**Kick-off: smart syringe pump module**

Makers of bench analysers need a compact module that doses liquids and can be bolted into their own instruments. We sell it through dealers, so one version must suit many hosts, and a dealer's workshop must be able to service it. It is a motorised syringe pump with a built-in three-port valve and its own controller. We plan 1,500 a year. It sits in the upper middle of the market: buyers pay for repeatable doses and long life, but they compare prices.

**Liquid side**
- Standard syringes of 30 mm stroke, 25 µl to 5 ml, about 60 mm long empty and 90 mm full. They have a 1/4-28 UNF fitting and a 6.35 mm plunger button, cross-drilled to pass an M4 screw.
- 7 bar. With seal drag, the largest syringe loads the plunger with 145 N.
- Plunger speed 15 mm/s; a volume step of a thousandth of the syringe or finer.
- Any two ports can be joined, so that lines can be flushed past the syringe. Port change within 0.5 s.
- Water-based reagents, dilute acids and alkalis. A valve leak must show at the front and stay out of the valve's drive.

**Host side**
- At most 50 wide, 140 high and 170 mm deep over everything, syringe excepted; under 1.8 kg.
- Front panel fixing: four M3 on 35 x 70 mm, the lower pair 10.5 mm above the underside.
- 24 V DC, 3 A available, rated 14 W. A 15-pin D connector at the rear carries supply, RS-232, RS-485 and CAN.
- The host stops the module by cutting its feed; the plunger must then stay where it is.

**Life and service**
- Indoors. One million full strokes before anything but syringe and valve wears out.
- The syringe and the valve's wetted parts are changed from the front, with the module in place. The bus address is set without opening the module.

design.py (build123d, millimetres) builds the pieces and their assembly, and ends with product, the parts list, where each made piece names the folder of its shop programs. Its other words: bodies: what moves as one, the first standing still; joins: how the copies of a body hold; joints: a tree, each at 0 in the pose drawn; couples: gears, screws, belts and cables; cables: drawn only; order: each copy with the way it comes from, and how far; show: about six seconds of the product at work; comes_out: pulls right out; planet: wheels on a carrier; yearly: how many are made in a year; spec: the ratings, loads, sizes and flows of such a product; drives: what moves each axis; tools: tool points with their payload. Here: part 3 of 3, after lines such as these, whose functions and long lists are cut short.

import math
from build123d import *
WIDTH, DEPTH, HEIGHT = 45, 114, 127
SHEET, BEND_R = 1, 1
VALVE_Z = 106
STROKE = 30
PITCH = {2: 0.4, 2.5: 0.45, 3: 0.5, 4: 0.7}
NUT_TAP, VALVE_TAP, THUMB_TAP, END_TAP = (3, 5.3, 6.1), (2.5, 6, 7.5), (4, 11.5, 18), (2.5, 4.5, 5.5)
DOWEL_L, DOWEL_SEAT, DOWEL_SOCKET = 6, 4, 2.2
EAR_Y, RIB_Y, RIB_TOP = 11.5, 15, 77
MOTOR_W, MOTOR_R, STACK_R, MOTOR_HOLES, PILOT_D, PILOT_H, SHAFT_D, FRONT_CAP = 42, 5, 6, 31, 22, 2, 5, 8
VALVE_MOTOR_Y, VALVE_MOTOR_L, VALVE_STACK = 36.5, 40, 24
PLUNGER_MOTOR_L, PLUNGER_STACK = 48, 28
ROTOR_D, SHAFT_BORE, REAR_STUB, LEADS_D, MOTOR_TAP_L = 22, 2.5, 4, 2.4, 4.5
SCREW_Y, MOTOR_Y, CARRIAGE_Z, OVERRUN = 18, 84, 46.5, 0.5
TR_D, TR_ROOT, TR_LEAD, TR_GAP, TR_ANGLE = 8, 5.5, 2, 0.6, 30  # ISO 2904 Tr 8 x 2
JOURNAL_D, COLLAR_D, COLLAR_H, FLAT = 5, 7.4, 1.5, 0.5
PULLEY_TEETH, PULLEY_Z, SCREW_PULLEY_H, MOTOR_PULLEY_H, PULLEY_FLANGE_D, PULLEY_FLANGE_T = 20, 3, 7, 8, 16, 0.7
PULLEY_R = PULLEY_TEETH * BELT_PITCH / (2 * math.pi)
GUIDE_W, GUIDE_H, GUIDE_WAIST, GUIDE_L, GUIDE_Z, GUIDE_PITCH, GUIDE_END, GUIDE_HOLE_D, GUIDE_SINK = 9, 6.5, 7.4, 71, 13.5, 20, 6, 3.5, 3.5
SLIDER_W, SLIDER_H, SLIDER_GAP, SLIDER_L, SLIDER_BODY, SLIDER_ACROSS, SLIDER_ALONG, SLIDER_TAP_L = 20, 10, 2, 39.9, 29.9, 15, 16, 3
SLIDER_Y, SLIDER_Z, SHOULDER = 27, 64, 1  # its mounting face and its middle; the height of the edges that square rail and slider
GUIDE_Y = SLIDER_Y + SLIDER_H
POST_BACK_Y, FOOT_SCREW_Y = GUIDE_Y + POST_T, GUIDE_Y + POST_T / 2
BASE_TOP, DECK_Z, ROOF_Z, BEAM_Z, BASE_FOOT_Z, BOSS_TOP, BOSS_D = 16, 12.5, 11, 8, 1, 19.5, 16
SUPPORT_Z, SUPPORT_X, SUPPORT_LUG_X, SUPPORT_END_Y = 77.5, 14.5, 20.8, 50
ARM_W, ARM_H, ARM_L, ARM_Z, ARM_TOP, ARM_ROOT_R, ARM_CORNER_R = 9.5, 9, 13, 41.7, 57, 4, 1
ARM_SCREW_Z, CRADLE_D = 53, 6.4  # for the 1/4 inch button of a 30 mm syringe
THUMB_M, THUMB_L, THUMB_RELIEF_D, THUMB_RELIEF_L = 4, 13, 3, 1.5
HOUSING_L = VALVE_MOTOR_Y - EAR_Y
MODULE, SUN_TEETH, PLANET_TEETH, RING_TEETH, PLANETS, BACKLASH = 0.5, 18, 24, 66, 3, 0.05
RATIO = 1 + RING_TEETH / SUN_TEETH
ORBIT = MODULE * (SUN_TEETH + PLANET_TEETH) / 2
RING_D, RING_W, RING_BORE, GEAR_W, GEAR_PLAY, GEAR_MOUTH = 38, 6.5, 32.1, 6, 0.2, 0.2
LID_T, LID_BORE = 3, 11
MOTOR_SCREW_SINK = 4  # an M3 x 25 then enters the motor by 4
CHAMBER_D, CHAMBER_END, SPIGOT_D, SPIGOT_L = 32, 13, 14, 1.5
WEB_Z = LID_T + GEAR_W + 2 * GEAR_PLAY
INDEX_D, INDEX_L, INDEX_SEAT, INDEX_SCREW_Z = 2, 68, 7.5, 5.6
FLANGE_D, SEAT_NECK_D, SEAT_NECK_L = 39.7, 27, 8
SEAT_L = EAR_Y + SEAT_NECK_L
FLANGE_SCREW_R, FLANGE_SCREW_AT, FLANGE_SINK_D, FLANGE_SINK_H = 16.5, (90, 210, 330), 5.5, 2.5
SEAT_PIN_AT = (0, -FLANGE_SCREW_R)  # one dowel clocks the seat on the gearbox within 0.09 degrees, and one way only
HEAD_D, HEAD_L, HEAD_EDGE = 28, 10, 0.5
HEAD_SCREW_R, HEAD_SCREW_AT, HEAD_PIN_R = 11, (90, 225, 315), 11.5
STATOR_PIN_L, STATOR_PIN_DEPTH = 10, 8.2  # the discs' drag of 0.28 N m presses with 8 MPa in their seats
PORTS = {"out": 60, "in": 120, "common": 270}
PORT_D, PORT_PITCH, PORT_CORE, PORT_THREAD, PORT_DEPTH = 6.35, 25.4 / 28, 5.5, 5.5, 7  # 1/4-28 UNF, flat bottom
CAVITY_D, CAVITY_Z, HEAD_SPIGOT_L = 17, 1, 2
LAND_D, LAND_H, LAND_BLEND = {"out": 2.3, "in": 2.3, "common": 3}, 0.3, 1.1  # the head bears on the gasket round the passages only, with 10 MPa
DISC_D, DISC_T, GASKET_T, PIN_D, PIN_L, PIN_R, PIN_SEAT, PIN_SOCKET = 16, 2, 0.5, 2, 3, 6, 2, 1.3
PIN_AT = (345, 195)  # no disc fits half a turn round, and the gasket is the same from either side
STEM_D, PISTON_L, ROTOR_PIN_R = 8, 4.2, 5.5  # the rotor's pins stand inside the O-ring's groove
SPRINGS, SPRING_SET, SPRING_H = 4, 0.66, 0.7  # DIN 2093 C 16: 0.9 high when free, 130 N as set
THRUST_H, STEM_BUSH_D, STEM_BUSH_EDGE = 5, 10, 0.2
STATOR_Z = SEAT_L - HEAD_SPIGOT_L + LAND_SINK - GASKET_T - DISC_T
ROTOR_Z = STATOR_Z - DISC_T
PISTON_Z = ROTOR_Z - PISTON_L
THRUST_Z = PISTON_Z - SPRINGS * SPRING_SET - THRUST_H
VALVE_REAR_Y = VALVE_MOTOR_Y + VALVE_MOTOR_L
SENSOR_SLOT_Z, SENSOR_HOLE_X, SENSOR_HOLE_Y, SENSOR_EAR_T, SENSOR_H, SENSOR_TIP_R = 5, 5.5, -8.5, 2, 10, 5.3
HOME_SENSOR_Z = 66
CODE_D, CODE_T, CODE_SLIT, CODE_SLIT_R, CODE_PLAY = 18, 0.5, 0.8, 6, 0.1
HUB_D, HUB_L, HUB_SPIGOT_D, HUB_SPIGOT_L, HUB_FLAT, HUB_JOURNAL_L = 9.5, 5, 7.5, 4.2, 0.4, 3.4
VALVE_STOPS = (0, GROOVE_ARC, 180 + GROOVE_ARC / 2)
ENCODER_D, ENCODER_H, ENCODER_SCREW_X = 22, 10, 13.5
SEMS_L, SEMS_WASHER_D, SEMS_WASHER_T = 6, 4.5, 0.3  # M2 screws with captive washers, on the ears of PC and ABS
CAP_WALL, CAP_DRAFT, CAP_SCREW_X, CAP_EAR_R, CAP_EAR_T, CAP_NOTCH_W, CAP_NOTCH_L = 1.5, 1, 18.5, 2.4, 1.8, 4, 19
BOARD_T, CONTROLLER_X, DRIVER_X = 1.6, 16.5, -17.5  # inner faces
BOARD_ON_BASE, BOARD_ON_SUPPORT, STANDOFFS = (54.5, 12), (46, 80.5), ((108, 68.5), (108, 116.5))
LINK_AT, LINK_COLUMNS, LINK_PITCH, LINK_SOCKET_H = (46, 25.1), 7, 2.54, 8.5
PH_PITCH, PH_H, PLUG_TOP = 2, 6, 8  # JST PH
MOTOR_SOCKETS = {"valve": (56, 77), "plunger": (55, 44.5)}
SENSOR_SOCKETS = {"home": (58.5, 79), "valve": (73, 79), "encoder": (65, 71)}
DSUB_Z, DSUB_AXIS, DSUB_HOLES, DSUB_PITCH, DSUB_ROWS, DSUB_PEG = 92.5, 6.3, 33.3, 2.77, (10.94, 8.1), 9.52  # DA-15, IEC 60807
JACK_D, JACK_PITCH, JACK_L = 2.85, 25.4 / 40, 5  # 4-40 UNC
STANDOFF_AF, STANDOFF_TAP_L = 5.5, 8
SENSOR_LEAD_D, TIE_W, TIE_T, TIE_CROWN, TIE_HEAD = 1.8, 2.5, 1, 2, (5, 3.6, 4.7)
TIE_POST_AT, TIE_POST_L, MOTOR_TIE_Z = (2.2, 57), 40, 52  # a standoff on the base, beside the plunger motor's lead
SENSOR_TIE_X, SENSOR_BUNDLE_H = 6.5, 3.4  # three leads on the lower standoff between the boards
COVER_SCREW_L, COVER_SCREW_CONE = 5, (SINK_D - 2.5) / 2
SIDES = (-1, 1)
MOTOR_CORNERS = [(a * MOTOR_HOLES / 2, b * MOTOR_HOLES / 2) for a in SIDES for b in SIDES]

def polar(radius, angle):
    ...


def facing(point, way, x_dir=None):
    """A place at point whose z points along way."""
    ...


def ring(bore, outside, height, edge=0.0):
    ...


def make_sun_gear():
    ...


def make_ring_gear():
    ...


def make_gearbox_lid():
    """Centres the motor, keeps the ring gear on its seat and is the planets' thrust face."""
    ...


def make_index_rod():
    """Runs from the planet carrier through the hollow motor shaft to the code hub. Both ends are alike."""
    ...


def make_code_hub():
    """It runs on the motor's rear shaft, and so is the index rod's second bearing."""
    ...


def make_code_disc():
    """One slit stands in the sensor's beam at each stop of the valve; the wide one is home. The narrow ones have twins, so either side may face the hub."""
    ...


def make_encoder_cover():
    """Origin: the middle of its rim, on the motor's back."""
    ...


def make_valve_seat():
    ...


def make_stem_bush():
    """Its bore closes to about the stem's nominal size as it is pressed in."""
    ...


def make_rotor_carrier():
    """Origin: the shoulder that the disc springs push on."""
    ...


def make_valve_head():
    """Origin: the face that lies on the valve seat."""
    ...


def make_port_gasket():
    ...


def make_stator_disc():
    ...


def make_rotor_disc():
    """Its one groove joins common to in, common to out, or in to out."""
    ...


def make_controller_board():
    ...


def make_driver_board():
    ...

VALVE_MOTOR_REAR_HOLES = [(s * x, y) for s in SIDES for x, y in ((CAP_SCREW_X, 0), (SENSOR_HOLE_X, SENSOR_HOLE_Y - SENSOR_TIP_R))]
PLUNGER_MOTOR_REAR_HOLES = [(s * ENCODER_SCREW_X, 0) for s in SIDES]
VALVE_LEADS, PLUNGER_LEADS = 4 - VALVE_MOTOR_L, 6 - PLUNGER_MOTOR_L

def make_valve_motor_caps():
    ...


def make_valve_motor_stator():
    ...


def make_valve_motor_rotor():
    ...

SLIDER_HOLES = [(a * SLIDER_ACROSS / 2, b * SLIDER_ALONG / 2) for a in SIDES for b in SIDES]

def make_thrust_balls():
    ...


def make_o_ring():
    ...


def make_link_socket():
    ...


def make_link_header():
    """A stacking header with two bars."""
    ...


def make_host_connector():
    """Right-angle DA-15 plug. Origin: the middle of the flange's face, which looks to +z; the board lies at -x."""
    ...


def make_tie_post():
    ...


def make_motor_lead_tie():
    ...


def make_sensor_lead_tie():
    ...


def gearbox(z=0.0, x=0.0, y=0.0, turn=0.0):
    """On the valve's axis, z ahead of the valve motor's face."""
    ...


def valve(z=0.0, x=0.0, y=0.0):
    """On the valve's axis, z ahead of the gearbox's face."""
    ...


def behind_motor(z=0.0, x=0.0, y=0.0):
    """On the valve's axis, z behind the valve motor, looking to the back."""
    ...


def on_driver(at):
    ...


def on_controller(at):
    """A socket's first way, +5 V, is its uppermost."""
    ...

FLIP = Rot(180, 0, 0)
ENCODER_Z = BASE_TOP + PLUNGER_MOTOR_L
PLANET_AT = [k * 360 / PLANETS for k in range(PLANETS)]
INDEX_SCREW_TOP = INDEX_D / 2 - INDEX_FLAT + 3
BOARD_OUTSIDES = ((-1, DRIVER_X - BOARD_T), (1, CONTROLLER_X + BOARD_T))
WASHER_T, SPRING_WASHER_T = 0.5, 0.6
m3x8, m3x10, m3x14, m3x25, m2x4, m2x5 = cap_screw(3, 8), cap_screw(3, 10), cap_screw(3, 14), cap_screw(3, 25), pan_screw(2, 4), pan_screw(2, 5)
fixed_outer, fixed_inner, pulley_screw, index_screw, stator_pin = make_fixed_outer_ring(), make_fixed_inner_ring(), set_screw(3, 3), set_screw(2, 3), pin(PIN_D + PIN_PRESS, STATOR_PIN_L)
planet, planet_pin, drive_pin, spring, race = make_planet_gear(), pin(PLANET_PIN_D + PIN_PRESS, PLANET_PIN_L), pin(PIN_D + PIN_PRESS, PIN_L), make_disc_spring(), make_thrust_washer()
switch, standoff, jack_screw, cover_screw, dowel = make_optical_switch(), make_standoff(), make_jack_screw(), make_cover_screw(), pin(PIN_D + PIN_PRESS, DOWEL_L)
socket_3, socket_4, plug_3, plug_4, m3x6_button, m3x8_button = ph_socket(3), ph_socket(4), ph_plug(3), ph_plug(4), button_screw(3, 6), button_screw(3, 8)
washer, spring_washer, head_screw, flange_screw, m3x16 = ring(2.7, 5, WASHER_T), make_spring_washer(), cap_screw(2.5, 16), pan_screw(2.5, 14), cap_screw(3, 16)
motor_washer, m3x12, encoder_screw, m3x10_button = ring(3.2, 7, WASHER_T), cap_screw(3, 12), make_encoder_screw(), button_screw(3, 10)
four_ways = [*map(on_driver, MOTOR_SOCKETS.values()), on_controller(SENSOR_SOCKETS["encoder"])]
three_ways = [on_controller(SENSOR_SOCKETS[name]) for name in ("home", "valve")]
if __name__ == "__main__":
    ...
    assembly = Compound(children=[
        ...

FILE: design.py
        *[gearbox(LID_T + GEAR_PLAY, *polar(ORBIT, a), a + 180 / PLANET_TEETH) * planet for a in PLANET_AT],  # Planet gear
        gearbox(LID_T) * make_ring_gear(),  # Ring gear-1
        gearbox(LID_T) * make_sun_gear(),  # Sun gear-1
        gearbox() * make_gearbox_lid(),  # Gearbox lid-1
        gearbox() * make_valve_motor_caps(),  # Valve motor caps-1
        gearbox() * make_valve_motor_stator(),  # Valve motor stator-1
        gearbox() * make_valve_motor_rotor(),  # Valve motor rotor-1
        *[gearbox(HOUSING_L - MOTOR_SCREW_SINK, x, y) * m3x25 for x, y in MOTOR_CORNERS],  # Valve motor screw
        gearbox(WEB_Z + INDEX_SEAT - INDEX_L) * make_index_rod(),  # Index rod-1
        gearbox(WEB_Z + INDEX_SCREW_Z) * facing((0, INDEX_SCREW_TOP, 0), (0, 1, 0)) * index_screw,  # Carrier set screw-1
        gearbox(-VALVE_MOTOR_L - SENSOR_SLOT_Z - CODE_T / 2) * make_code_disc(),  # Code disc-1
        behind_motor(SENSOR_SLOT_Z + CODE_T / 2) * make_code_hub(),  # Code hub-1
        behind_motor(SENSOR_SLOT_Z + CODE_T / 2 + HUB_L / 2) * facing((0, INDEX_SCREW_TOP, 0), (0, 1, 0)) * index_screw,  # Hub set screw-1
        behind_motor(y=-SENSOR_TIP_R) * switch,  # Optical switch-2
        *[behind_motor(SENSOR_EAR_T, s * SENSOR_HOLE_X, SENSOR_HOLE_Y - SENSOR_TIP_R) * m2x5 for s in SIDES],  # Switch screw
        behind_motor() * make_encoder_cover(),  # Encoder cover-1
        *[behind_motor(CAP_EAR_T, s * CAP_SCREW_X) * encoder_screw for s in SIDES],  # Encoder screw

        valve(-DOWEL_SEAT, *SEAT_PIN_AT) * dowel,  # Seat dowel-1
        valve() * make_valve_seat(),  # Valve seat-1
        *[valve(EAR_Y - FLANGE_SINK_H, *polar(FLANGE_SCREW_R, a)) * flange_screw for a in FLANGE_SCREW_AT],  # Flange screw
        valve(-SPIGOT_L) * make_stem_bush(),  # Stem bush-1
        valve(CAVITY_Z) * ring(STEM_BUSH_D, DISC_D, THRUST_Z - CAVITY_Z),  # Valve shim-1
        valve(THRUST_Z) * race,  # Thrust bearing race-1
        valve(THRUST_Z + THRUST_H / 2) * make_thrust_balls(),  # Thrust bearing balls-1
        valve(THRUST_Z + THRUST_H) * FLIP * race,  # Thrust bearing race-2
        *[valve(PISTON_Z - SPRINGS * SPRING_SET / 2 + (k - (SPRINGS - 1) / 2) * SPRING_H) * Rot(180 * (k % 2), 0, 0) * spring for k in range(SPRINGS)],  # Disc spring
        valve(PISTON_Z) * make_rotor_carrier(),  # Rotor carrier-1
        valve(PISTON_Z + PISTON_L / 2) * make_o_ring(),  # Carrier seal-1
        *[valve(ROTOR_Z - PIN_SEAT, *polar(ROTOR_PIN_R, a)) * drive_pin for a in PIN_AT],  # Rotor pin
        valve(ROTOR_Z) * make_rotor_disc(),  # Rotor disc-1
        valve(STATOR_Z) * make_stator_disc(),  # Stator disc-1
        valve(STATOR_Z + DISC_T) * make_port_gasket(),  # Port gasket-1
        *[valve(SEAT_L - HEAD_SPIGOT_L + LAND_H + STATOR_PIN_DEPTH - STATOR_PIN_L, *polar(PIN_R, a)) * stator_pin for a in PIN_AT],  # Stator pin
        valve(SEAT_L - DOWEL_SEAT, -HEAD_PIN_R) * dowel,  # Head dowel-1
        valve(SEAT_L) * make_valve_head(),  # Valve head-1
        *[valve(SEAT_L + HEAD_L, *polar(HEAD_SCREW_R, a)) * washer for a in HEAD_SCREW_AT],  # Head washer
        *[valve(SEAT_L + HEAD_L + WASHER_T, *polar(HEAD_SCREW_R, a)) * spring_washer for a in HEAD_SCREW_AT],  # Head spring washer
        *[valve(SEAT_L + HEAD_L + WASHER_T + SPRING_WASHER_T, *polar(HEAD_SCREW_R, a)) * head_screw for a in HEAD_SCREW_AT],  # Head screw

        Plane.YZ.offset(CONTROLLER_X).location * make_controller_board(),  # Controller board-1
        Plane.YZ.offset(DRIVER_X - BOARD_T).location * make_driver_board(),  # Driver board-1
        on_driver(BOARD_ON_SUPPORT) * ring(3.2, 6, -DRIVER_X - SUPPORT_X),  # Long spacer-1
        on_controller(BOARD_ON_SUPPORT) * ring(3.2, 6, CONTROLLER_X - SUPPORT_X),  # Short spacer-1
        *[on_driver(at) * standoff for at in STANDOFFS],  # Standoff
        *[facing((x, *at), (s, 0, 0)) * m3x6_button for s, x in BOARD_OUTSIDES for at in (BOARD_ON_BASE, *STANDOFFS)],  # Board screw
        facing((DRIVER_X - BOARD_T, *BOARD_ON_SUPPORT), (-1, 0, 0)) * m3x10_button,  # Long board screw-1
        facing((CONTROLLER_X + BOARD_T, *BOARD_ON_SUPPORT), (1, 0, 0)) * m3x8_button,  # Medium board screw-1
        on_driver(LINK_AT) * make_link_socket(),  # Link socket-1
        on_controller(LINK_AT) * make_link_header(),  # Link header-1
        *[place * socket_4 for place in four_ways],  # Four-way socket
        *[place * plug_4 for place in four_ways],  # Four-way plug
        *[place * socket_3 for place in three_ways],  # Three-way socket
        *[place * plug_3 for place in three_ways],  # Three-way plug

        Pos(*TIE_POST_AT, BASE_TOP) * make_tie_post(),  # Tie post-1
        Pos(*TIE_POST_AT, ROOF_Z) * FLIP * m3x10_button,  # Tie post screw-1
        Location((*TIE_POST_AT, MOTOR_TIE_Z), (0, 0, 90)) * make_motor_lead_tie(),  # Motor lead tie-1
        facing((SENSOR_TIE_X, *STANDOFFS[0]), (1, 0, 0)) * make_sensor_lead_tie(),  # Sensor lead tie-1
        facing((DRIVER_X + DSUB_AXIS, DEPTH - SHEET, DSUB_Z), (0, 1, 0)) * make_host_connector(),  # Host connector-1
        *[facing((DRIVER_X + DSUB_AXIS, DEPTH, DSUB_Z + s * DSUB_HOLES / 2), (0, 1, 0)) * jack_screw for s in SIDES],  # Jack screw
    ])


# ---------------------------------------------------------------- product
def made(folder, material, finish, **more):
    return {"folder": folder, "material": material, "finish": finish, **more}


def bought(name, material, finish, grams, **more):
    return {"bought": name, "material": material, "finish": finish, "grams": grams, **more}


def thread(male, d, start, end, pitch=None):
    return {"male": male, "d": d, "pitch": pitch or PITCH[d], "from": list(start), "to": list(end)}


def copies(name, *numbers):
    """Name-1 to Name-n, or those whose numbers are given."""
    return [f"{name}-{k}" for k in (range(1, numbers[0] + 1) if len(numbers) == 1 else numbers)]


def put(names, way=None, travel=None, **more):
    return {"put": [names] if isinstance(names, str) else names, **({"from": way, "travel": travel} if way else {}), **more}


def motor_threads(length, rear_holes):
    return [*[thread(False, 3, (x, y, 0), (x, y, -MOTOR_TAP_L)) for x, y in MOTOR_CORNERS], *[thread(False, 2, (x, y, -length), (x, y, MOTOR_TAP_L - length)) for x, y in rear_holes]]


def pulley_threads(height):
    return [thread(False, 3, (0, JOURNAL_D / 2, height / 2), (0, PULLEY_R - 1, height / 2))]


def standoff_threads(length):
    return [thread(False, 3, (0, 0, 0), (0, 0, STANDOFF_TAP_L)), thread(False, 3, (0, 0, length), (0, 0, length - STANDOFF_TAP_L))]


def cable(d, finish, *corners):
    """A lead from the first corner to the last, bent to three diameters at those between."""
    corners = [Vector(corner) for corner in corners]
    ways = [(b - a).normalized() for a, b in zip(corners, corners[1:])]
    points = [(corners[0], ways[0])]
    for corner, before, after in zip(corners[1:], ways, ways[1:]):
        reach = 3 * d * math.tan(math.radians(before.get_angle(after)) / 2)
        points += [(corner - before * reach, before), (corner + after * reach, after)]
    points.append((corners[-1], ways[-1]))
    return {"d": d, "finish": finish, "through": [["frame", [round(v, 2) for v in at], [round(v, 3) for v in way]] for at, way in points]}


def sensor_lead(name, *corners):
    """Its last bend turns it into its plug on the controller."""
    return cable(SENSOR_LEAD_D, "grey plastic", *corners, (PLUG_LANE_X, *SENSOR_SOCKETS[name]), (CONTROLLER_PLUGS, *SENSOR_SOCKETS[name]))


ALUMINIUM, BLACK, STAINLESS, GEAR_STEEL = "aluminium 6061-T6", "black anodised", "stainless steel 303", "alloy steel 42CrMo4"
VALVE_MOTOR_NAME = "NEMA 17 stepper motor, 42 x 40, hollow D shaft 5 cut to 9, rear shaft and holes M2, 0.36 N m, 1.2 A"
PLUNGER_MOTOR_NAME = "NEMA 17 stepper motor, 42 x 48, D shaft 5 cut to 13, rear shaft and holes M2, 0.42 N m, 1.2 A"
ENCODER_NAME, THRUST_NAME = "optical kit encoder 22 mm, push-on hub, 100 lines, 5 V", "stainless thrust ball bearing SF8-16M, 8 x 16 x 5"
FIXED_NAME, TIE_NAME = "angular contact ball bearing 719/5 AC 2RZ, 5 x 13 x 4, 25 degrees, greased", "cable tie 2.5 x 100, nylon, 80 N"
GUIDE_NAME = "profile rail and carriage miniature 9, long, 71 long, 2.55 kN"
COVER_SCREW = dict(name="countersunk cross-recess screw ISO 7046 M2.5x5", material="stainless steel 304", grams=0.2, threads=[thread(True, 2.5, (0, 0, -COVER_SCREW_CONE), (0, 0, -COVER_SCREW_L))])
RIGHT, LEFT, BACK, FRONT, ABOVE, BELOW = (1, 0, 0), (-1, 0, 0), (0, 1, 0), (0, -1, 0), (0, 0, 1), (0, 0, -1)
VALVE_AXIS = {"at": [0, 0, VALVE_Z], "axis": FRONT}
PORT_Y = -SEAT_NECK_L - HEAD_L / 2
PORT_AT = {name: [polar(HEAD_D / 2 - PORT_DEPTH + 1, a)[0], PORT_Y, VALVE_Z + polar(HEAD_D / 2 - PORT_DEPTH + 1, a)[1]] for name, a in PORTS.items()}
DRIVER_PLUGS, CONTROLLER_PLUGS = DRIVER_X + PLUG_TOP, CONTROLLER_X - PLUG_TOP
SENSOR_LEAD_Z, HOME_LEAD_Z = VALVE_Z - SENSOR_TIP_R + SENSOR_HOLE_Y, HOME_SENSOR_Z - SENSOR_HOLE_Y
MOTOR_LEAD_X, MOTOR_LEAD_Z = TIE_POST_AT[0] - (STANDOFF_AF + LEADS_D) / 2, BASE_TOP - PLUNGER_LEADS
PLUG_LANE_X, OVER_ENCODER, UNDER_MOTOR = CONTROLLER_PLUGS - 6, ENCODER_Z + ENCODER_H + 1.2, VALVE_Z - MOTOR_W / 2 - 3
TIED_Y, TIED_Z = STANDOFFS[0][0], STANDOFFS[0][1] + (STANDOFF_AF + SENSOR_LEAD_D) / 2
IN_TIE = {"encoder": (TIED_Y - SENSOR_LEAD_D / 2, TIED_Z), "home": (TIED_Y + SENSOR_LEAD_D / 2, TIED_Z), "valve": (TIED_Y, TIED_Z + SENSOR_BUNDLE_H - SENSOR_LEAD_D)}

product = {
    "name": "Syringe pump module with three-port rotary valve",
    "yearly": 1500,
    "pieces": {
        "Front plate": made("front_plate", ALUMINIUM, BLACK),
        "Base plate": made("base_plate", ALUMINIUM, BLACK),
        "Upper support": made("upper_support", ALUMINIUM, BLACK),
        "Cover": made("cover", "steel DC01", "black paint"),
        "Rating label": made("rating_label", "PET", "#d4d6dc plastic"),
        "Lead screw": made("lead_screw", STAINLESS, "stainless steel", threads=[thread(False, END_TAP[0], (0, 0, 0), (0, 0, END_TAP[1]))]),
        "Rail post": made("rail_post", ALUMINIUM, BLACK),
        "Carriage": made("carriage", ALUMINIUM, BLACK),
        "Home flag": made("home_flag", "stainless steel 304", "stainless steel"),
        "Plunger arm": made("plunger_arm", ALUMINIUM, BLACK, threads=[thread(False, THUMB_M, (0, CRADLE_D / 2 - ARM_L, 0), (0, CRADLE_D / 2 + THUMB_TAP[1] - ARM_L, 0))]),
        "Thumbscrew": made("thumbscrew", STAINLESS, "stainless steel", threads=[thread(True, THUMB_M, (0, 0, -THUMB_RELIEF_L), (0, 0, -THUMB_L))]),
        "Gear housing": made("gear_housing", ALUMINIUM, BLACK),
        "Ring gear": made("ring_gear", GEAR_STEEL, "blackened steel"),
        "Sun gear": made("sun_gear", GEAR_STEEL, "blackened steel"),
        "Planet gear": made("planet_gear", "phosphor bronze", "bronze"),
        "Planet carrier": made("planet_carrier", GEAR_STEEL, "blackened steel"),
        "Gearbox lid": made("gearbox_lid", "free-cutting steel 11SMnPb30", "blackened steel"),
        "Index rod": made("index_rod", STAINLESS, "stainless steel"),
        "Code hub": made("code_hub", "brass C360", "brass"),
        "Code disc": made("code_disc", "stainless steel 304", "stainless steel"),
        "Encoder cover": made("encoder_cover", "ABS", "black plastic"),
        "Valve seat": made("valve_seat", ALUMINIUM, BLACK),
        "Stem bush": made("stem_bush", "phosphor bronze", "bronze"),
        "Rotor carrier": made("rotor_carrier", STAINLESS, "stainless steel"),
        "Valve head": made("valve_head", "PPSU", "#eee6c4 plastic"),
        "Port gasket": made("port_gasket", "PTFE", "white plastic"),
        "Controller board": made("controller_board", "FR4", "green"),
        "Driver board": made("driver_board", "FR4", "green"),

        "Valve motor caps": bought(VALVE_MOTOR_NAME, "die-cast aluminium", "aluminium", 53, threads=motor_threads(VALVE_MOTOR_L, VALVE_MOTOR_REAR_HOLES)),
        "Valve motor stator": bought(VALVE_MOTOR_NAME, "laminated steel", "black paint", 170),
        "Valve motor rotor": bought(VALVE_MOTOR_NAME, "steel", "ground steel", 57),
        "Plunger motor caps": bought(PLUNGER_MOTOR_NAME, "die-cast aluminium", "aluminium", 60, threads=motor_threads(PLUNGER_MOTOR_L, PLUNGER_MOTOR_REAR_HOLES)),
        "Plunger motor stator": bought(PLUNGER_MOTOR_NAME, "laminated steel", "black paint", 210),
        "Plunger motor rotor": bought(PLUNGER_MOTOR_NAME, "steel", "ground steel", 70),
        "Encoder housing": bought(ENCODER_NAME, "PC", "black plastic", 4),
        "Encoder wheel": bought(ENCODER_NAME, "acetal (POM)", "black plastic", 0.5),
        "Optical switch": bought("slotted optical switch with lead, slot 3 mm, 5 V", "PBT", "black plastic", 1.5),
        "Guide rail": bought(GUIDE_NAME, "bearing steel", "ground steel", 27),
        "Rail slider": bought(GUIDE_NAME, "bearing steel", "ground steel", 26, threads=[thread(False, 3, (x, -SLIDER_H, z), (x, SLIDER_TAP_L - SLIDER_H, z)) for x, z in SLIDER_HOLES]),
        "Lead nut": bought("flanged trapezoidal nut Tr 8 x 2, bronze, 10.2 x 12, two holes 16 apart", "bronze", "bronze", 8),
        "Fixed bearing outer ring": bought(FIXED_NAME, "bearing steel", "ground steel", 2),
        "Fixed bearing inner ring": bought(FIXED_NAME, "bearing steel", "ground steel", 0.8),
        "Top bearing outer ring": {"bought": "BEARING 695"},
        "Top bearing inner ring": {"bought": "BEARING 695"},
        "Output bearing outer ring": {"bought": "BEARING 688"},
        "Output bearing inner ring": {"bought": "BEARING 688"},
        "Pulley": bought("timing pulley GT2, 20 teeth, 6 mm belt, bore 5, without hub", "aluminium 6061", "aluminium", 2.1, threads=pulley_threads(MOTOR_PULLEY_H)),
        "Screw pulley": bought("timing pulley GT2, 20 teeth, 7 wide, bore 5, without hub or flanges", "aluminium 6061", "aluminium", 1.6, threads=pulley_threads(SCREW_PULLEY_H)),
        "Pulley set screw": {"bought": "ISO4026 M3x3"},
        "Bearing shim": bought("shim ring 5 x 7 x 1.5", "steel", "steel", 0.2),  # chosen up to 0.01 thinner than the ledge, so that the end screw preloads the pair lightly
        "Pulley shim": bought("shim ring 5 x 7 x 0.5", "steel", "steel", 0.1),
        "End washer": bought("large washer ISO 7093 M2.5, 8 x 0.8", "steel", "zinc steel", 0.28),
        "End screw": {"bought": "ISO7380 M2.5x5"},
        "Belt": bought("timing belt round-tooth 2 mm, 6 wide, endless, 172 long, 86 teeth", "rubber", "black rubber", 1.3, flexible=True),
        "Valve shim": bought("shim ring 10 x 16 x 0.2, DIN 988", "stainless steel 304", "stainless steel", 0.2),  # 0.1 to 0.5, chosen to set the springs
        "Thrust bearing race": bought(THRUST_NAME, "stainless steel 440C", "ground steel", 1.6),
        "Thrust bearing balls": bought(THRUST_NAME, "stainless steel 440C", "bright steel", 0.8),
        "Disc spring": bought("disc spring DIN 2093 C, 16 x 8.2 x 0.4, 154 N", "stainless spring steel 301", "stainless steel", 0.47, flexible=True),
        "Carrier seal": {"bought": "ORING 14x1.5", "material": "rubber FKM"},
        # Both discs are drilled and lapped to this drawing by a sapphire maker; they are no catalogue parts
        "Rotor disc": bought("lapped sapphire valve rotor disc 16 x 2", "sapphire", "clear", 1.5),
        "Stator disc": bought("lapped sapphire valve stator disc 16 x 2", "sapphire", "clear", 1.5),
        "Planet pin": bought("hardened dowel pin 3 m6 x 8, steel, ISO 8734", "hardened steel", "ground steel", 0.5),
        "Rotor pin": {"bought": "ISO2338 2x3", "material": "stainless steel 316"},
        "Stator pin": {"bought": "ISO2338 2x10", "material": "stainless steel 316"},
        "Seat dowel": {"bought": "ISO2338 2x6"},
        "Head dowel": {"bought": "ISO2338 2x6"},
        "Arm dowel": {"bought": "ISO2338 2x6"},
        "Post dowel": {"bought": "ISO2338 2x6"},
        "Housing dowel": {"bought": "ISO2338 2x6"},
        "Post foot screw": {"bought": "ISO4762 M3x10"},
        "Post head screw": {"bought": "ISO4762 M3x12"},
        "Rail screw": {"bought": "ISO4762 M3x8"},
        "Lower slider screw": {"bought": "ISO4762 M3x16"},
        "Upper slider screw": {"bought": "ISO7380 M3x6"},
        "Frame screw": {"bought": "ISO4762 M3x14"},
        "Plunger motor screw": {"bought": "ISO4762 M3x8"},
        "Plunger motor washer": {"bought": "ISO7089 M3"},
        "Valve motor screw": {"bought": "ISO4762 M3x25"},
        "Housing screw": {"bought": "ISO4762 M3x10"},
        "Arm screw": {"bought": "ISO4762 M3x10", "finish": "blackened steel"},
        "Nut screw": {"bought": "ISO7380 M3x8"},
        "Flag screw": {"bought": "ISO7045 M2x4"},
        "Switch screw": {"bought": "ISO7045 M2x5"},
        "Encoder screw": bought("pan head cross-recess screw M2x6 with captive washer 4.5 x 0.3, ISO 10644", "steel", "zinc steel", 0.27,
                                threads=[thread(True, 2, (0, 0, 0), (0, 0, SEMS_WASHER_T - SEMS_L))]),
        "Hub set screw": {"bought": "ISO4026 M2x3"},
        "Carrier set screw": {"bought": "ISO4026 M2x3"},
        "Flange screw": {"bought": "ISO7045 M2.5x14", "finish": "blackened steel"},
        "Head screw": {"bought": "ISO4762 M2.5x16", "finish": "stainless steel"},
        "Head washer": bought("small washer ISO 7092 M2.5", "stainless steel 304", "stainless steel", 0.06),
        "Head spring washer": bought("spring washer for M2.5 cap screws, 2.6 x 4.6 x 0.6", "stainless spring steel", "stainless steel", 0.05),
        "Cover screw": bought(finish="stainless steel", **COVER_SCREW),
        "Sealed screw": bought(finish="#c8302c paint", **COVER_SCREW),
        "Board screw": {"bought": "ISO7380 M3x6"},
        "Medium board screw": {"bought": "ISO7380 M3x8"},
        "Long board screw": {"bought": "ISO7380 M3x10"},
        "Long spacer": bought("round spacer M3 x 3, bore 3.2, outside 6, aluminium", "aluminium", "aluminium", 0.16),
        "Short spacer": bought("round spacer M3 x 2, bore 3.2, outside 6, aluminium", "aluminium", "aluminium", 0.11),
        "Standoff": bought("hexagon standoff M3 x 34, female-female, 5.5 across flats, brass", "brass", "brass", 6.6, threads=standoff_threads(CONTROLLER_X - DRIVER_X)),
        "Tie post": bought("hexagon standoff M3 x 40, female-female, 5.5 across flats, brass", "brass", "brass", 8.2, threads=standoff_threads(TIE_POST_L)),
        "Tie post screw": {"bought": "ISO7380 M3x10"},
        "Motor lead tie": bought(TIE_NAME, "PA66", "black plastic", 0.2, flexible=True),
        "Sensor lead tie": bought(TIE_NAME, "PA66", "black plastic", 0.2, flexible=True),
        "Link socket": bought("pin socket 2.54 mm, 2 x 7, 3 A", "PBT", "black plastic", 1.2),
        "Link header": bought("stacking pin header 2.54 mm, 2 x 7, 3 A", "PBT", "black plastic", 2),
        "Four-way socket": bought("JST PH board socket, 4 ways, 2 A", "PA66", "white plastic", 0.2),
        "Four-way plug": bought("JST PH keyed plug, 4 ways, 2 A", "PA66", "white plastic", 0.2),
        "Three-way socket": bought("JST PH board socket, 3 ways, 2 A", "PA66", "white plastic", 0.15),
        "Three-way plug": bought("JST PH keyed plug, 3 ways, 2 A", "PA66", "white plastic", 0.15),
        "Host connector": bought("D-sub DA-15 right-angle board connector, 5 A", "PBT and steel", "zinc steel", 11,
                                 threads=[thread(False, JACK_D, (0, s * DSUB_HOLES / 2, 0), (0, s * DSUB_HOLES / 2, -5.4), JACK_PITCH) for s in SIDES]),
        "Jack screw": bought("D-sub hexagon jack screw 4-40 UNC x 5", "brass", "nickel", 0.8, threads=[thread(True, JACK_D, (0, 0, 0), (0, 0, -JACK_L), JACK_PITCH)]),
    },
    "bodies": {
        "frame": ["Front plate-1"],
        "carriage": ["Carriage-1", "Rail slider-1", *copies("Lower slider screw", 2), *copies("Upper slider screw", 2), "Lead nut-1", *copies("Nut screw", 2),
                     "Home flag-1", *copies("Flag screw", 2), "Arm dowel-1", "Plunger arm-1", "Arm screw-1"],
        "thumbscrew": ["Thumbscrew-1"],
        "lead screw": ["Lead screw-1", *copies("Fixed bearing inner ring", 2), "Top bearing inner ring-1", "Bearing shim-1", "Pulley shim-1", "Screw pulley-1", "Pulley set screw-1", "End washer-1", "End screw-1"],
        "plunger motor": ["Plunger motor rotor-1", "Pulley-1", "Pulley set screw-2", "Encoder wheel-1"],
        "valve rotor": ["Planet carrier-1", *copies("Output bearing inner ring", 2), *copies("Planet pin", 3), "Index rod-1", "Carrier set screw-1", "Code hub-1", "Code disc-1", "Hub set screw-1",
                        "Rotor carrier-1", "Carrier seal-1", *copies("Rotor pin", 2), "Rotor disc-1", *copies("Disc spring", SPRINGS), "Thrust bearing race-2"],
        "valve motor": ["Valve motor rotor-1", "Sun gear-1"],
        **{f"planet {k}": [f"Planet gear-{k}"] for k in (1, 2, 3)},
    },
    # On round seats, glue is an anaerobic retaining compound.
    "joins": [
        *[[dowel, "Rail post-1", "press"] for dowel in copies("Post dowel", 2)],
        *[[dowel, "Upper support-1", "press"] for dowel in copies("Housing dowel", 2)],
        ["Arm dowel-1", "Plunger arm-1", "press"],
        *[[outer, "Base plate-1", "press"] for outer in copies("Fixed bearing outer ring", 2)],
        ["Top bearing outer ring-1", "Upper support-1", "press"],
        ["End screw-1", "Lead screw-1", "glue"],  # thread locker; the pulley's set screw carries the torque
        ["Encoder wheel-1", "Plunger motor rotor-1", "press"],
        *[[outer, "Gear housing-1", "press"] for outer in copies("Output bearing outer ring", 2)],
        *[[part, "Planet carrier-1", "press"] for part in (*copies("Output bearing inner ring", 2), *copies("Planet pin", 3))],
        ["Index rod-1", "Planet carrier-1", "glue"],
        ["Ring gear-1", "Gear housing-1", "press"],
        ["Sun gear-1", "Valve motor rotor-1", "glue"],
        ["Code disc-1", "Code hub-1", "glue"],
        ["Stem bush-1", "Valve seat-1", "press"],
        ["Seat dowel-1", "Gear housing-1", "press"],
        ["Head dowel-1", "Valve seat-1", "press"],
        *[[drive_pin, "Rotor carrier-1", "press"] for drive_pin in copies("Rotor pin", 2)],
        *[[stator_pin, "Valve head-1", "press"] for stator_pin in copies("Stator pin", 2)],
        *[[part, "Driver board-1", "solder"] for part in ("Link socket-1", "Host connector-1", *copies("Four-way socket", 2))],
        *[[part, "Controller board-1", "solder"] for part in ("Link header-1", "Four-way socket-3", *copies("Three-way socket", 2))],
        # The plugs are held by their sockets' friction locks, and pull out by hand
        *[[f"{kind} plug-{k}", f"{kind} socket-{k}", "press"] for kind, count in (("Four-way", 3), ("Three-way", 2)) for k in range(1, count + 1)],
        ["Motor lead tie-1", "Tie post-1", "tie"],
        ["Sensor lead tie-1", "Standoff-1", "tie"],
        ["Rating label-1", "Cover-1", "glue"],
    ],
    "joints": [
        {"name": "valve", "type": "hinge", "on": "frame", "moves": "valve rotor", **VALVE_AXIS},
        {"name": "plunger", "type": "slide", "on": "frame", "moves": "carriage", "at": [0, GUIDE_Y - GUIDE_H / 2, SLIDER_Z], "axis": ABOVE, "range": [-STROKE, 0]},  # the controller's; 0.5 further the carriage meets base or support
        {"name": "lead screw", "type": "hinge", "on": "frame", "moves": "lead screw", "at": [0, SCREW_Y, BASE_TOP], "axis": ABOVE},
        {"name": "plunger motor", "type": "hinge", "on": "frame", "moves": "plunger motor", "at": [0, MOTOR_Y, BASE_TOP], "axis": ABOVE},
        {"name": "valve motor", "type": "hinge", "on": "frame", "moves": "valve motor", "at": [0, VALVE_MOTOR_Y, VALVE_Z], "axis": FRONT},
        *[{"name": f"planet {k}", "type": "hinge", "on": "valve rotor", "moves": f"planet {k}", "axis": FRONT,
           "at": [polar(ORBIT, a)[0], VALVE_MOTOR_Y - LID_T - GEAR_W / 2, VALVE_Z + polar(ORBIT, a)[1]]} for k, a in enumerate(PLANET_AT, 1)],
        {"name": "thumbscrew", "type": "screw", "on": "carriage", "moves": "thumbscrew", "at": [0, -ARM_L, ARM_Z], "axis": FRONT, "pitch": PITCH[THUMB_M], "range": [0, 360 * math.ceil(THUMB_L / PITCH[THUMB_M])], "comes_out": True},
    ],
    "couples": [
        {"follows": "lead screw", "drive": "plunger", "ratio": -360 / TR_LEAD, "between": ["Lead screw-1", "Lead nut-1"]},
        {"follows": "plunger motor", "drive": "lead screw", "between": ["Pulley-1", "Screw pulley-1"], "belt": "Belt-1"},  # 20 teeth each
        *[{"follows": f"planet {k}", "drive": "valve", "ratio": -RING_TEETH / PLANET_TEETH, "between": [f"Planet gear-{k}", "Ring gear-1"], "planet": True} for k in (1, 2, 3)],
        {"follows": "valve motor", "drive": "valve", "ratio": RATIO, "between": ["Sun gear-1", "Planet gear-1"], "planet": True},
    ],
    # Valve: half the motor's holding torque through 14:3 at 90%; the discs ask 0.28 N m and the greased O-ring 0.03, or 0.16 if it ran dry.
    # Plunger: the driver's shunts let the motor have 0.88 A at most, which is 0.31 N m. Through the greased 2 mm screw at 35% that is 340 N, and half of it is rated.
    #   At 30% and 450 rpm it still gives 220 N, 1.5 times the load; at 46% it stalls with 450 N, three quarters of what the slider bears and two fifths of what each fixed bearing does. The encoder then stops it.
    #   For syringes under 5 ml the host lowers the current.
    "drives": [
        {"joint": "valve", "by": ["Valve motor stator-1", "Valve motor rotor-1"], "rated": 0.75, "peak": 1.5, "speed": 600, "brake": False},
        {"joint": "plunger", "by": ["Plunger motor stator-1", "Plunger motor rotor-1"], "rated": 175, "peak": 340, "speed": 15, "brake": False},
    ],
    "tools": [{"on": "Plunger arm-1", "at": [0, -ARM_L, ARM_Z], "payload_kg": 14.8}],  # 145 N: a 5 ml syringe at 7 bar, with its seal's drag
    # Rails: 24 V 3 A from the host on pins 1 and 9 of the DA-15, through a 2 A fuse, a reverse diode and a surge diode; the host's stop circuit cuts this feed.
    #   5 V 0.5 A from the driver board's step-down converter, over the link header; 3.3 V 0.2 A from a regulator on each board.
    # Valve motor, 1.2 A a phase: TMC2226 U2 (2 A, 2.8 A peak), socket J2 of the driver board, cable 1.
    # Plunger motor, 0.88 A a phase: TMC2226 U3 (2 A, 2.8 A peak) with shunts of 0.24 ohm, socket J3 of the driver board, cable 2.
    # Home switch, valve switch and plunger encoder, 5 V: sockets J2, J3 and J4 of the controller board, cables 3, 4 and 5.
    # There is no brake: the screw's friction and a third of the motor's current hold the plunger; the valve's seal holds its rotor, and its motor is off at rest.
    # Each lead is ordered with its plug, as long as drawn. The motors' leads have no spare length, and the plunger motor's is tied to the post halfway.
    # The sensors' leads loop over the plunger motor to a tie on the lower standoff; untied, they let the controller lie 40 beside the pump.
    # No run between a tie and a plug, switch or motor is long enough to reach the home flag.
    "cables": [
        cable(LEADS_D, "red plastic", (0, VALVE_MOTOR_Y - VALVE_LEADS, 87), (0, VALVE_MOTOR_Y - VALVE_LEADS, MOTOR_SOCKETS["valve"][1]),
              (0, *MOTOR_SOCKETS["valve"]), (DRIVER_PLUGS, *MOTOR_SOCKETS["valve"])),
        cable(LEADS_D, "blue plastic", (MOTOR_LEAD_X, MOTOR_Y - MOTOR_W / 2 + 2, MOTOR_LEAD_Z), (MOTOR_LEAD_X, 58.6, MOTOR_LEAD_Z),
              (MOTOR_LEAD_X, *MOTOR_SOCKETS["plunger"]), (DRIVER_PLUGS, *MOTOR_SOCKETS["plunger"])),
        sensor_lead("home", (0, POST_BACK_Y + SENSOR_H, HOME_LEAD_Z), (0, 62, HOME_LEAD_Z), (-3, 72, OVER_ENCODER), (-3, 96, OVER_ENCODER), (-3, *IN_TIE["home"]),
                    (15, *IN_TIE["home"]), (15, 94, UNDER_MOTOR), (PLUG_LANE_X, 80, UNDER_MOTOR), (PLUG_LANE_X, 68, UNDER_MOTOR)),
        sensor_lead("valve", (0, VALVE_REAR_Y + SENSOR_H, SENSOR_LEAD_Z), (0, 93, SENSOR_LEAD_Z), (0, 93, 78), (0, *IN_TIE["valve"]),
                    (13, *IN_TIE["valve"]), (13, 95, SENSOR_SOCKETS["valve"][1]), (PLUG_LANE_X, 83, SENSOR_SOCKETS["valve"][1])),
        sensor_lead("encoder", (0, MOTOR_Y + ENCODER_D / 2, TIED_Z), (0, *IN_TIE["encoder"]),
                    (12.5, *IN_TIE["encoder"]), (12.5, 95, OVER_ENCODER), (PLUG_LANE_X, 83, OVER_ENCODER), (PLUG_LANE_X, 72, OVER_ENCODER)),
    ],
    # Screws that clamp metal or a board are set with anaerobic thread locker, but for the thumbscrew and the jack screws; M3 cap screws take 1.3 N m.
    # No anaerobic locker or compound touches plastic, and that on the code wheel has cured before the encoder cover goes on.
    # The encoder screws and switch screws get a cyanoacrylate locker made for plastics, and 0.04 N m: 100 N each.
    #   That is 8 MPa under the washers on PC and ABS, which bear 14 and 10 for good, and 11 MPa on the switches' PBT.
    # The head screws are plain and run freely, with no patch or locker; their spring washers keep them tight. They are drawn down in turn to 0.1 N m:
    #   200 N each, and 14 MPa under the washers. Of their 600 N the disc springs take 130, and 470 hold the head on the seat.
    # Rail, lead screw, gears and the code hub's journal get PTFE grease.
    # The O-ring, its groove and its bore, the disc springs, the thrust bearing and the stem bush get PFPE grease, which FKM and the reagents leave alone; discs and gasket stay clean.
    "order": [
        # The ground datum sides of rail and slider look to the right, and are pressed against the edges of their grooves while the screws are tightened.
        {"group": "guide", "steps": [
            put("Rail post-1"), put(copies("Post dowel", 2), BELOW, 6),
            put("Guide rail-1", FRONT, 5), put(copies("Rail screw", 4), FRONT, 14), put("Rail slider-1", ABOVE, 45)]},  # the slider comes off its transport rail
        {"group": "carriage", "steps": [
            put("Carriage-1"), put("Home flag-1", RIGHT, 16), put(copies("Flag screw", 2), RIGHT, 6),
            put("Lead nut-1", ABOVE, 22), put("Lead screw-1", BELOW, 56, lead=TR_LEAD, at=[0, SCREW_Y, 0])]},
        {"group": "plunger motor", "steps": [
            put(["Plunger motor caps-1", "Plunger motor stator-1", "Plunger motor rotor-1"]),
            put("Pulley-1", BELOW, 10), put("Pulley set screw-2", BACK, 8),
            put(["Encoder housing-1", "Encoder wheel-1"], ABOVE, 10), put(copies("Encoder screw", 2), ABOVE, 12)]},
        {"group": "plunger drive", "steps": [
            put("Base plate-1"),
            put(["Fixed bearing outer ring-1", "Fixed bearing inner ring-1"], BELOW, 16),  # each with its outer ring's broad face to the ledge
            put("Bearing shim-1", ABOVE, 6), put(["Fixed bearing outer ring-2", "Fixed bearing inner ring-2"], ABOVE, 6),
            put("@guide", ABOVE, 10), put(copies("Post foot screw", 2), BELOW, 18),
            put("@carriage", ABOVE, 85), put([*copies("Lower slider screw", 2), *copies("Upper slider screw", 2)], FRONT, 26),
            put("Pulley shim-1", BELOW, 13), put("Screw pulley-1", BELOW, 12), put("End washer-1", BELOW, 4), put("End screw-1", BELOW, 7), put("Pulley set screw-1", BACK, 8),
            put(copies("Nut screw", 2), ABOVE, 20),  # with the carriage run down, where the fixed bearings centre the nut
            put("Optical switch-1", ABOVE, 22), put(copies("Switch screw", 1, 2), BACK, 14),
            put("@plunger motor", ABOVE, 16),
            # The belt is hooked between the motor pulley's flanges, then pushed up on the plain pulley: the motor slid forward gives 5 of slack, and the base leaves 2.4 for its 1.4.
            put("Belt-1", in_place="wound"),
            put(copies("Plunger motor washer", 4), BELOW, 12), put(copies("Plunger motor screw", 4), BELOW, 12)]},
        {"group": "planet carrier", "steps": [put("Planet carrier-1"), put(copies("Planet pin", 3), BACK, 6), put("Index rod-1", BACK, 14), put("Carrier set screw-1", ABOVE, 14)]},
        {"group": "valve motor", "steps": [put(["Valve motor caps-1", "Valve motor stator-1", "Valve motor rotor-1"]), put("Sun gear-1", FRONT, 8)]},
        {"group": "code wheel", "steps": [put("Code hub-1"), put("Code disc-1", FRONT, 6)]},
        {"group": "support", "steps": [
            put("Upper support-1"), put(["Top bearing outer ring-1", "Top bearing inner ring-1"], BELOW, 6), put(copies("Housing dowel", 2), ABOVE, 6)]},
        {"group": "valve drive", "steps": [
            put("Gear housing-1"), put("Seat dowel-1", FRONT, 6),
            put(["Output bearing outer ring-1", "Output bearing inner ring-1"], BACK, 25), put(["Output bearing outer ring-2", "Output bearing inner ring-2"], BACK, 20),
            put("@planet carrier", BACK, 25), put("Ring gear-1", BACK, 65), put(copies("Planet gear", 3), BACK, 65), put("Gearbox lid-1", BACK, 60),
            put("@valve motor", BACK, 62), put(copies("Valve motor screw", 4), FRONT, 30),
            put("@code wheel", BACK, 12), put("Hub set screw-1", ABOVE, 8),
            put("Optical switch-2", BELOW, 18), put(copies("Switch screw", 3, 4), BACK, 14),
            put("Encoder cover-1", BACK, 14), put(copies("Encoder screw", 3, 4), BACK, 28),
            put("@support", BELOW, 5), put(copies("Housing screw", 2), BELOW, 15)]},
        {"group": "rotor", "steps": [put("Rotor carrier-1"), put(copies("Rotor pin", 2), FRONT, 6), put("Carrier seal-1", FRONT, 6)]},
        {"group": "valve seat", "steps": [
            put("Valve seat-1"), put("Stem bush-1", FRONT, 23), put("Head dowel-1", FRONT, 6), put("Valve shim-1", FRONT, 20),
            put(["Thrust bearing race-1", "Thrust bearing balls-1", "Thrust bearing race-2"], FRONT, 20),
            *[put(spring, FRONT, 16) for spring in copies("Disc spring", SPRINGS)],
            put("@rotor", FRONT, 27), put("Rotor disc-1", FRONT, 8)]},
        {"group": "valve head", "steps": [put("Valve head-1"), put(copies("Stator pin", 2), BACK, 10), put("Port gasket-1", BACK, 3), put("Stator disc-1", BACK, 3)]},
        {"group": "arm", "steps": [put("Plunger arm-1"), put("Arm dowel-1", BACK, 6)]},
        {"group": "controller", "steps": [put("Controller board-1"), put(["Link header-1", "Four-way socket-3", *copies("Three-way socket", 2)], LEFT, 5),
                                          put(["Four-way plug-3", *copies("Three-way plug", 2)], LEFT, 6)]},
        {"group": "driver", "steps": [put("Driver board-1"), put(["Link socket-1", "Host connector-1", *copies("Four-way socket", 2)], RIGHT, 5)]},
        put("Front plate-1"),
        put("@plunger drive", BACK, 12), put(copies("Frame screw", 1, 2), BACK, 16),
        # The valve's flange sets the gearbox's height in the plate's bore; the four screws that keep it there are then driven from behind.
        put("@valve drive", ABOVE, 60), put("@valve seat", FRONT, 20), put(copies("Flange screw", 3), FRONT, 26),
        put(copies("Frame screw", 3, 4), BACK, 16), put(copies("Post head screw", 2), BACK, 14),
        put("@arm", FRONT, 12), put("Arm screw-1", FRONT, 28), put("Thumbscrew-1", FRONT, 15),
        # The head screws are run in until the head just meets the seat. A setting rod in the common port, clamped in the arm at the bottom of the stroke, then aims the head
        # within its dowel's play of 0.17 degrees, which takes up the seat's 0.09; only then are they tightened. After a change of valve the syringe serves as the rod.
        put("@valve head", FRONT, 6), put(copies("Head washer", 3), FRONT, 3), put(copies("Head spring washer", 3), FRONT, 3), put(copies("Head screw", 3), FRONT, 18),
        # The driver goes on first, so that the motors' leads are plugged in and tied in plain view, from the open right side.
        put("Long spacer-1", LEFT, 12), put("@driver", LEFT, 20), put(["Board screw-1", "Long board screw-1"], LEFT, 14), put(copies("Four-way plug", 2), RIGHT, 6),
        put("Tie post-1", RIGHT, 25), put("Tie post screw-1", BELOW, 20), put("Motor lead tie-1", in_place="tied"),
        put(copies("Standoff", 2), RIGHT, 5), put(copies("Board screw", 2, 3), LEFT, 8),
        # The controller is plugged in beside the pump. As it goes on, the three loops are drawn out through the open back, and then tied to the lower standoff.
        put("Short spacer-1", RIGHT, 12), put("@controller", RIGHT, 40), put([*copies("Board screw", 4, 5, 6), "Medium board screw-1"], RIGHT, 14),
        put("Sensor lead tie-1", in_place="tied"),
        put("Cover-1", BACK, 115),
        put(copies("Cover screw", 1, 2), LEFT, 6), put(["Cover screw-3", "Sealed screw-1"], RIGHT, 6), put(copies("Cover screw", 4, 5), BACK, 6),
        put(copies("Jack screw", 2), BACK, 7), put("Rating label-1", RIGHT, 3),
    ],
    "show": [
        {"move": {"plunger": -STROKE}, "seconds": 2, "steady": True},
        {"move": {"valve": VALVE_STOPS[1]}, "seconds": 0.5},
        {"move": {"plunger": 0}, "seconds": 2, "steady": True},
        {"move": {"valve": 0}, "seconds": 0.5},
        {"move": {"plunger": -STROKE / 2}, "seconds": 1, "steady": True},
    ],
    "spec": {
        "size": [WIDTH, 143, HEIGHT], "grams": 1500, "volts": 24, "watts": 14, "mates": [["Valve head-1", "1/4-28"], ["Front plate-1", "M3"]],
        "loads": [{"on": "Plunger arm-1", "newtons": 145, "way": BELOW, "at": [0, -ARM_L, ARM_Z]}, {"in": "Valve head-1", "bar": 7}],
        "flows": [{"of": "water", "bar": 7, "in": PORT_AT["in"], "out": PORT_AT["common"], "open": {"valve": 0}, "shut": {"valve": VALVE_STOPS[1]}, "bore": 1},
                  {"of": "water", "bar": 7, "in": PORT_AT["common"], "out": PORT_AT["out"], "open": {"valve": VALVE_STOPS[1]}, "shut": {"valve": 0}, "bore": 1}],
    },
}
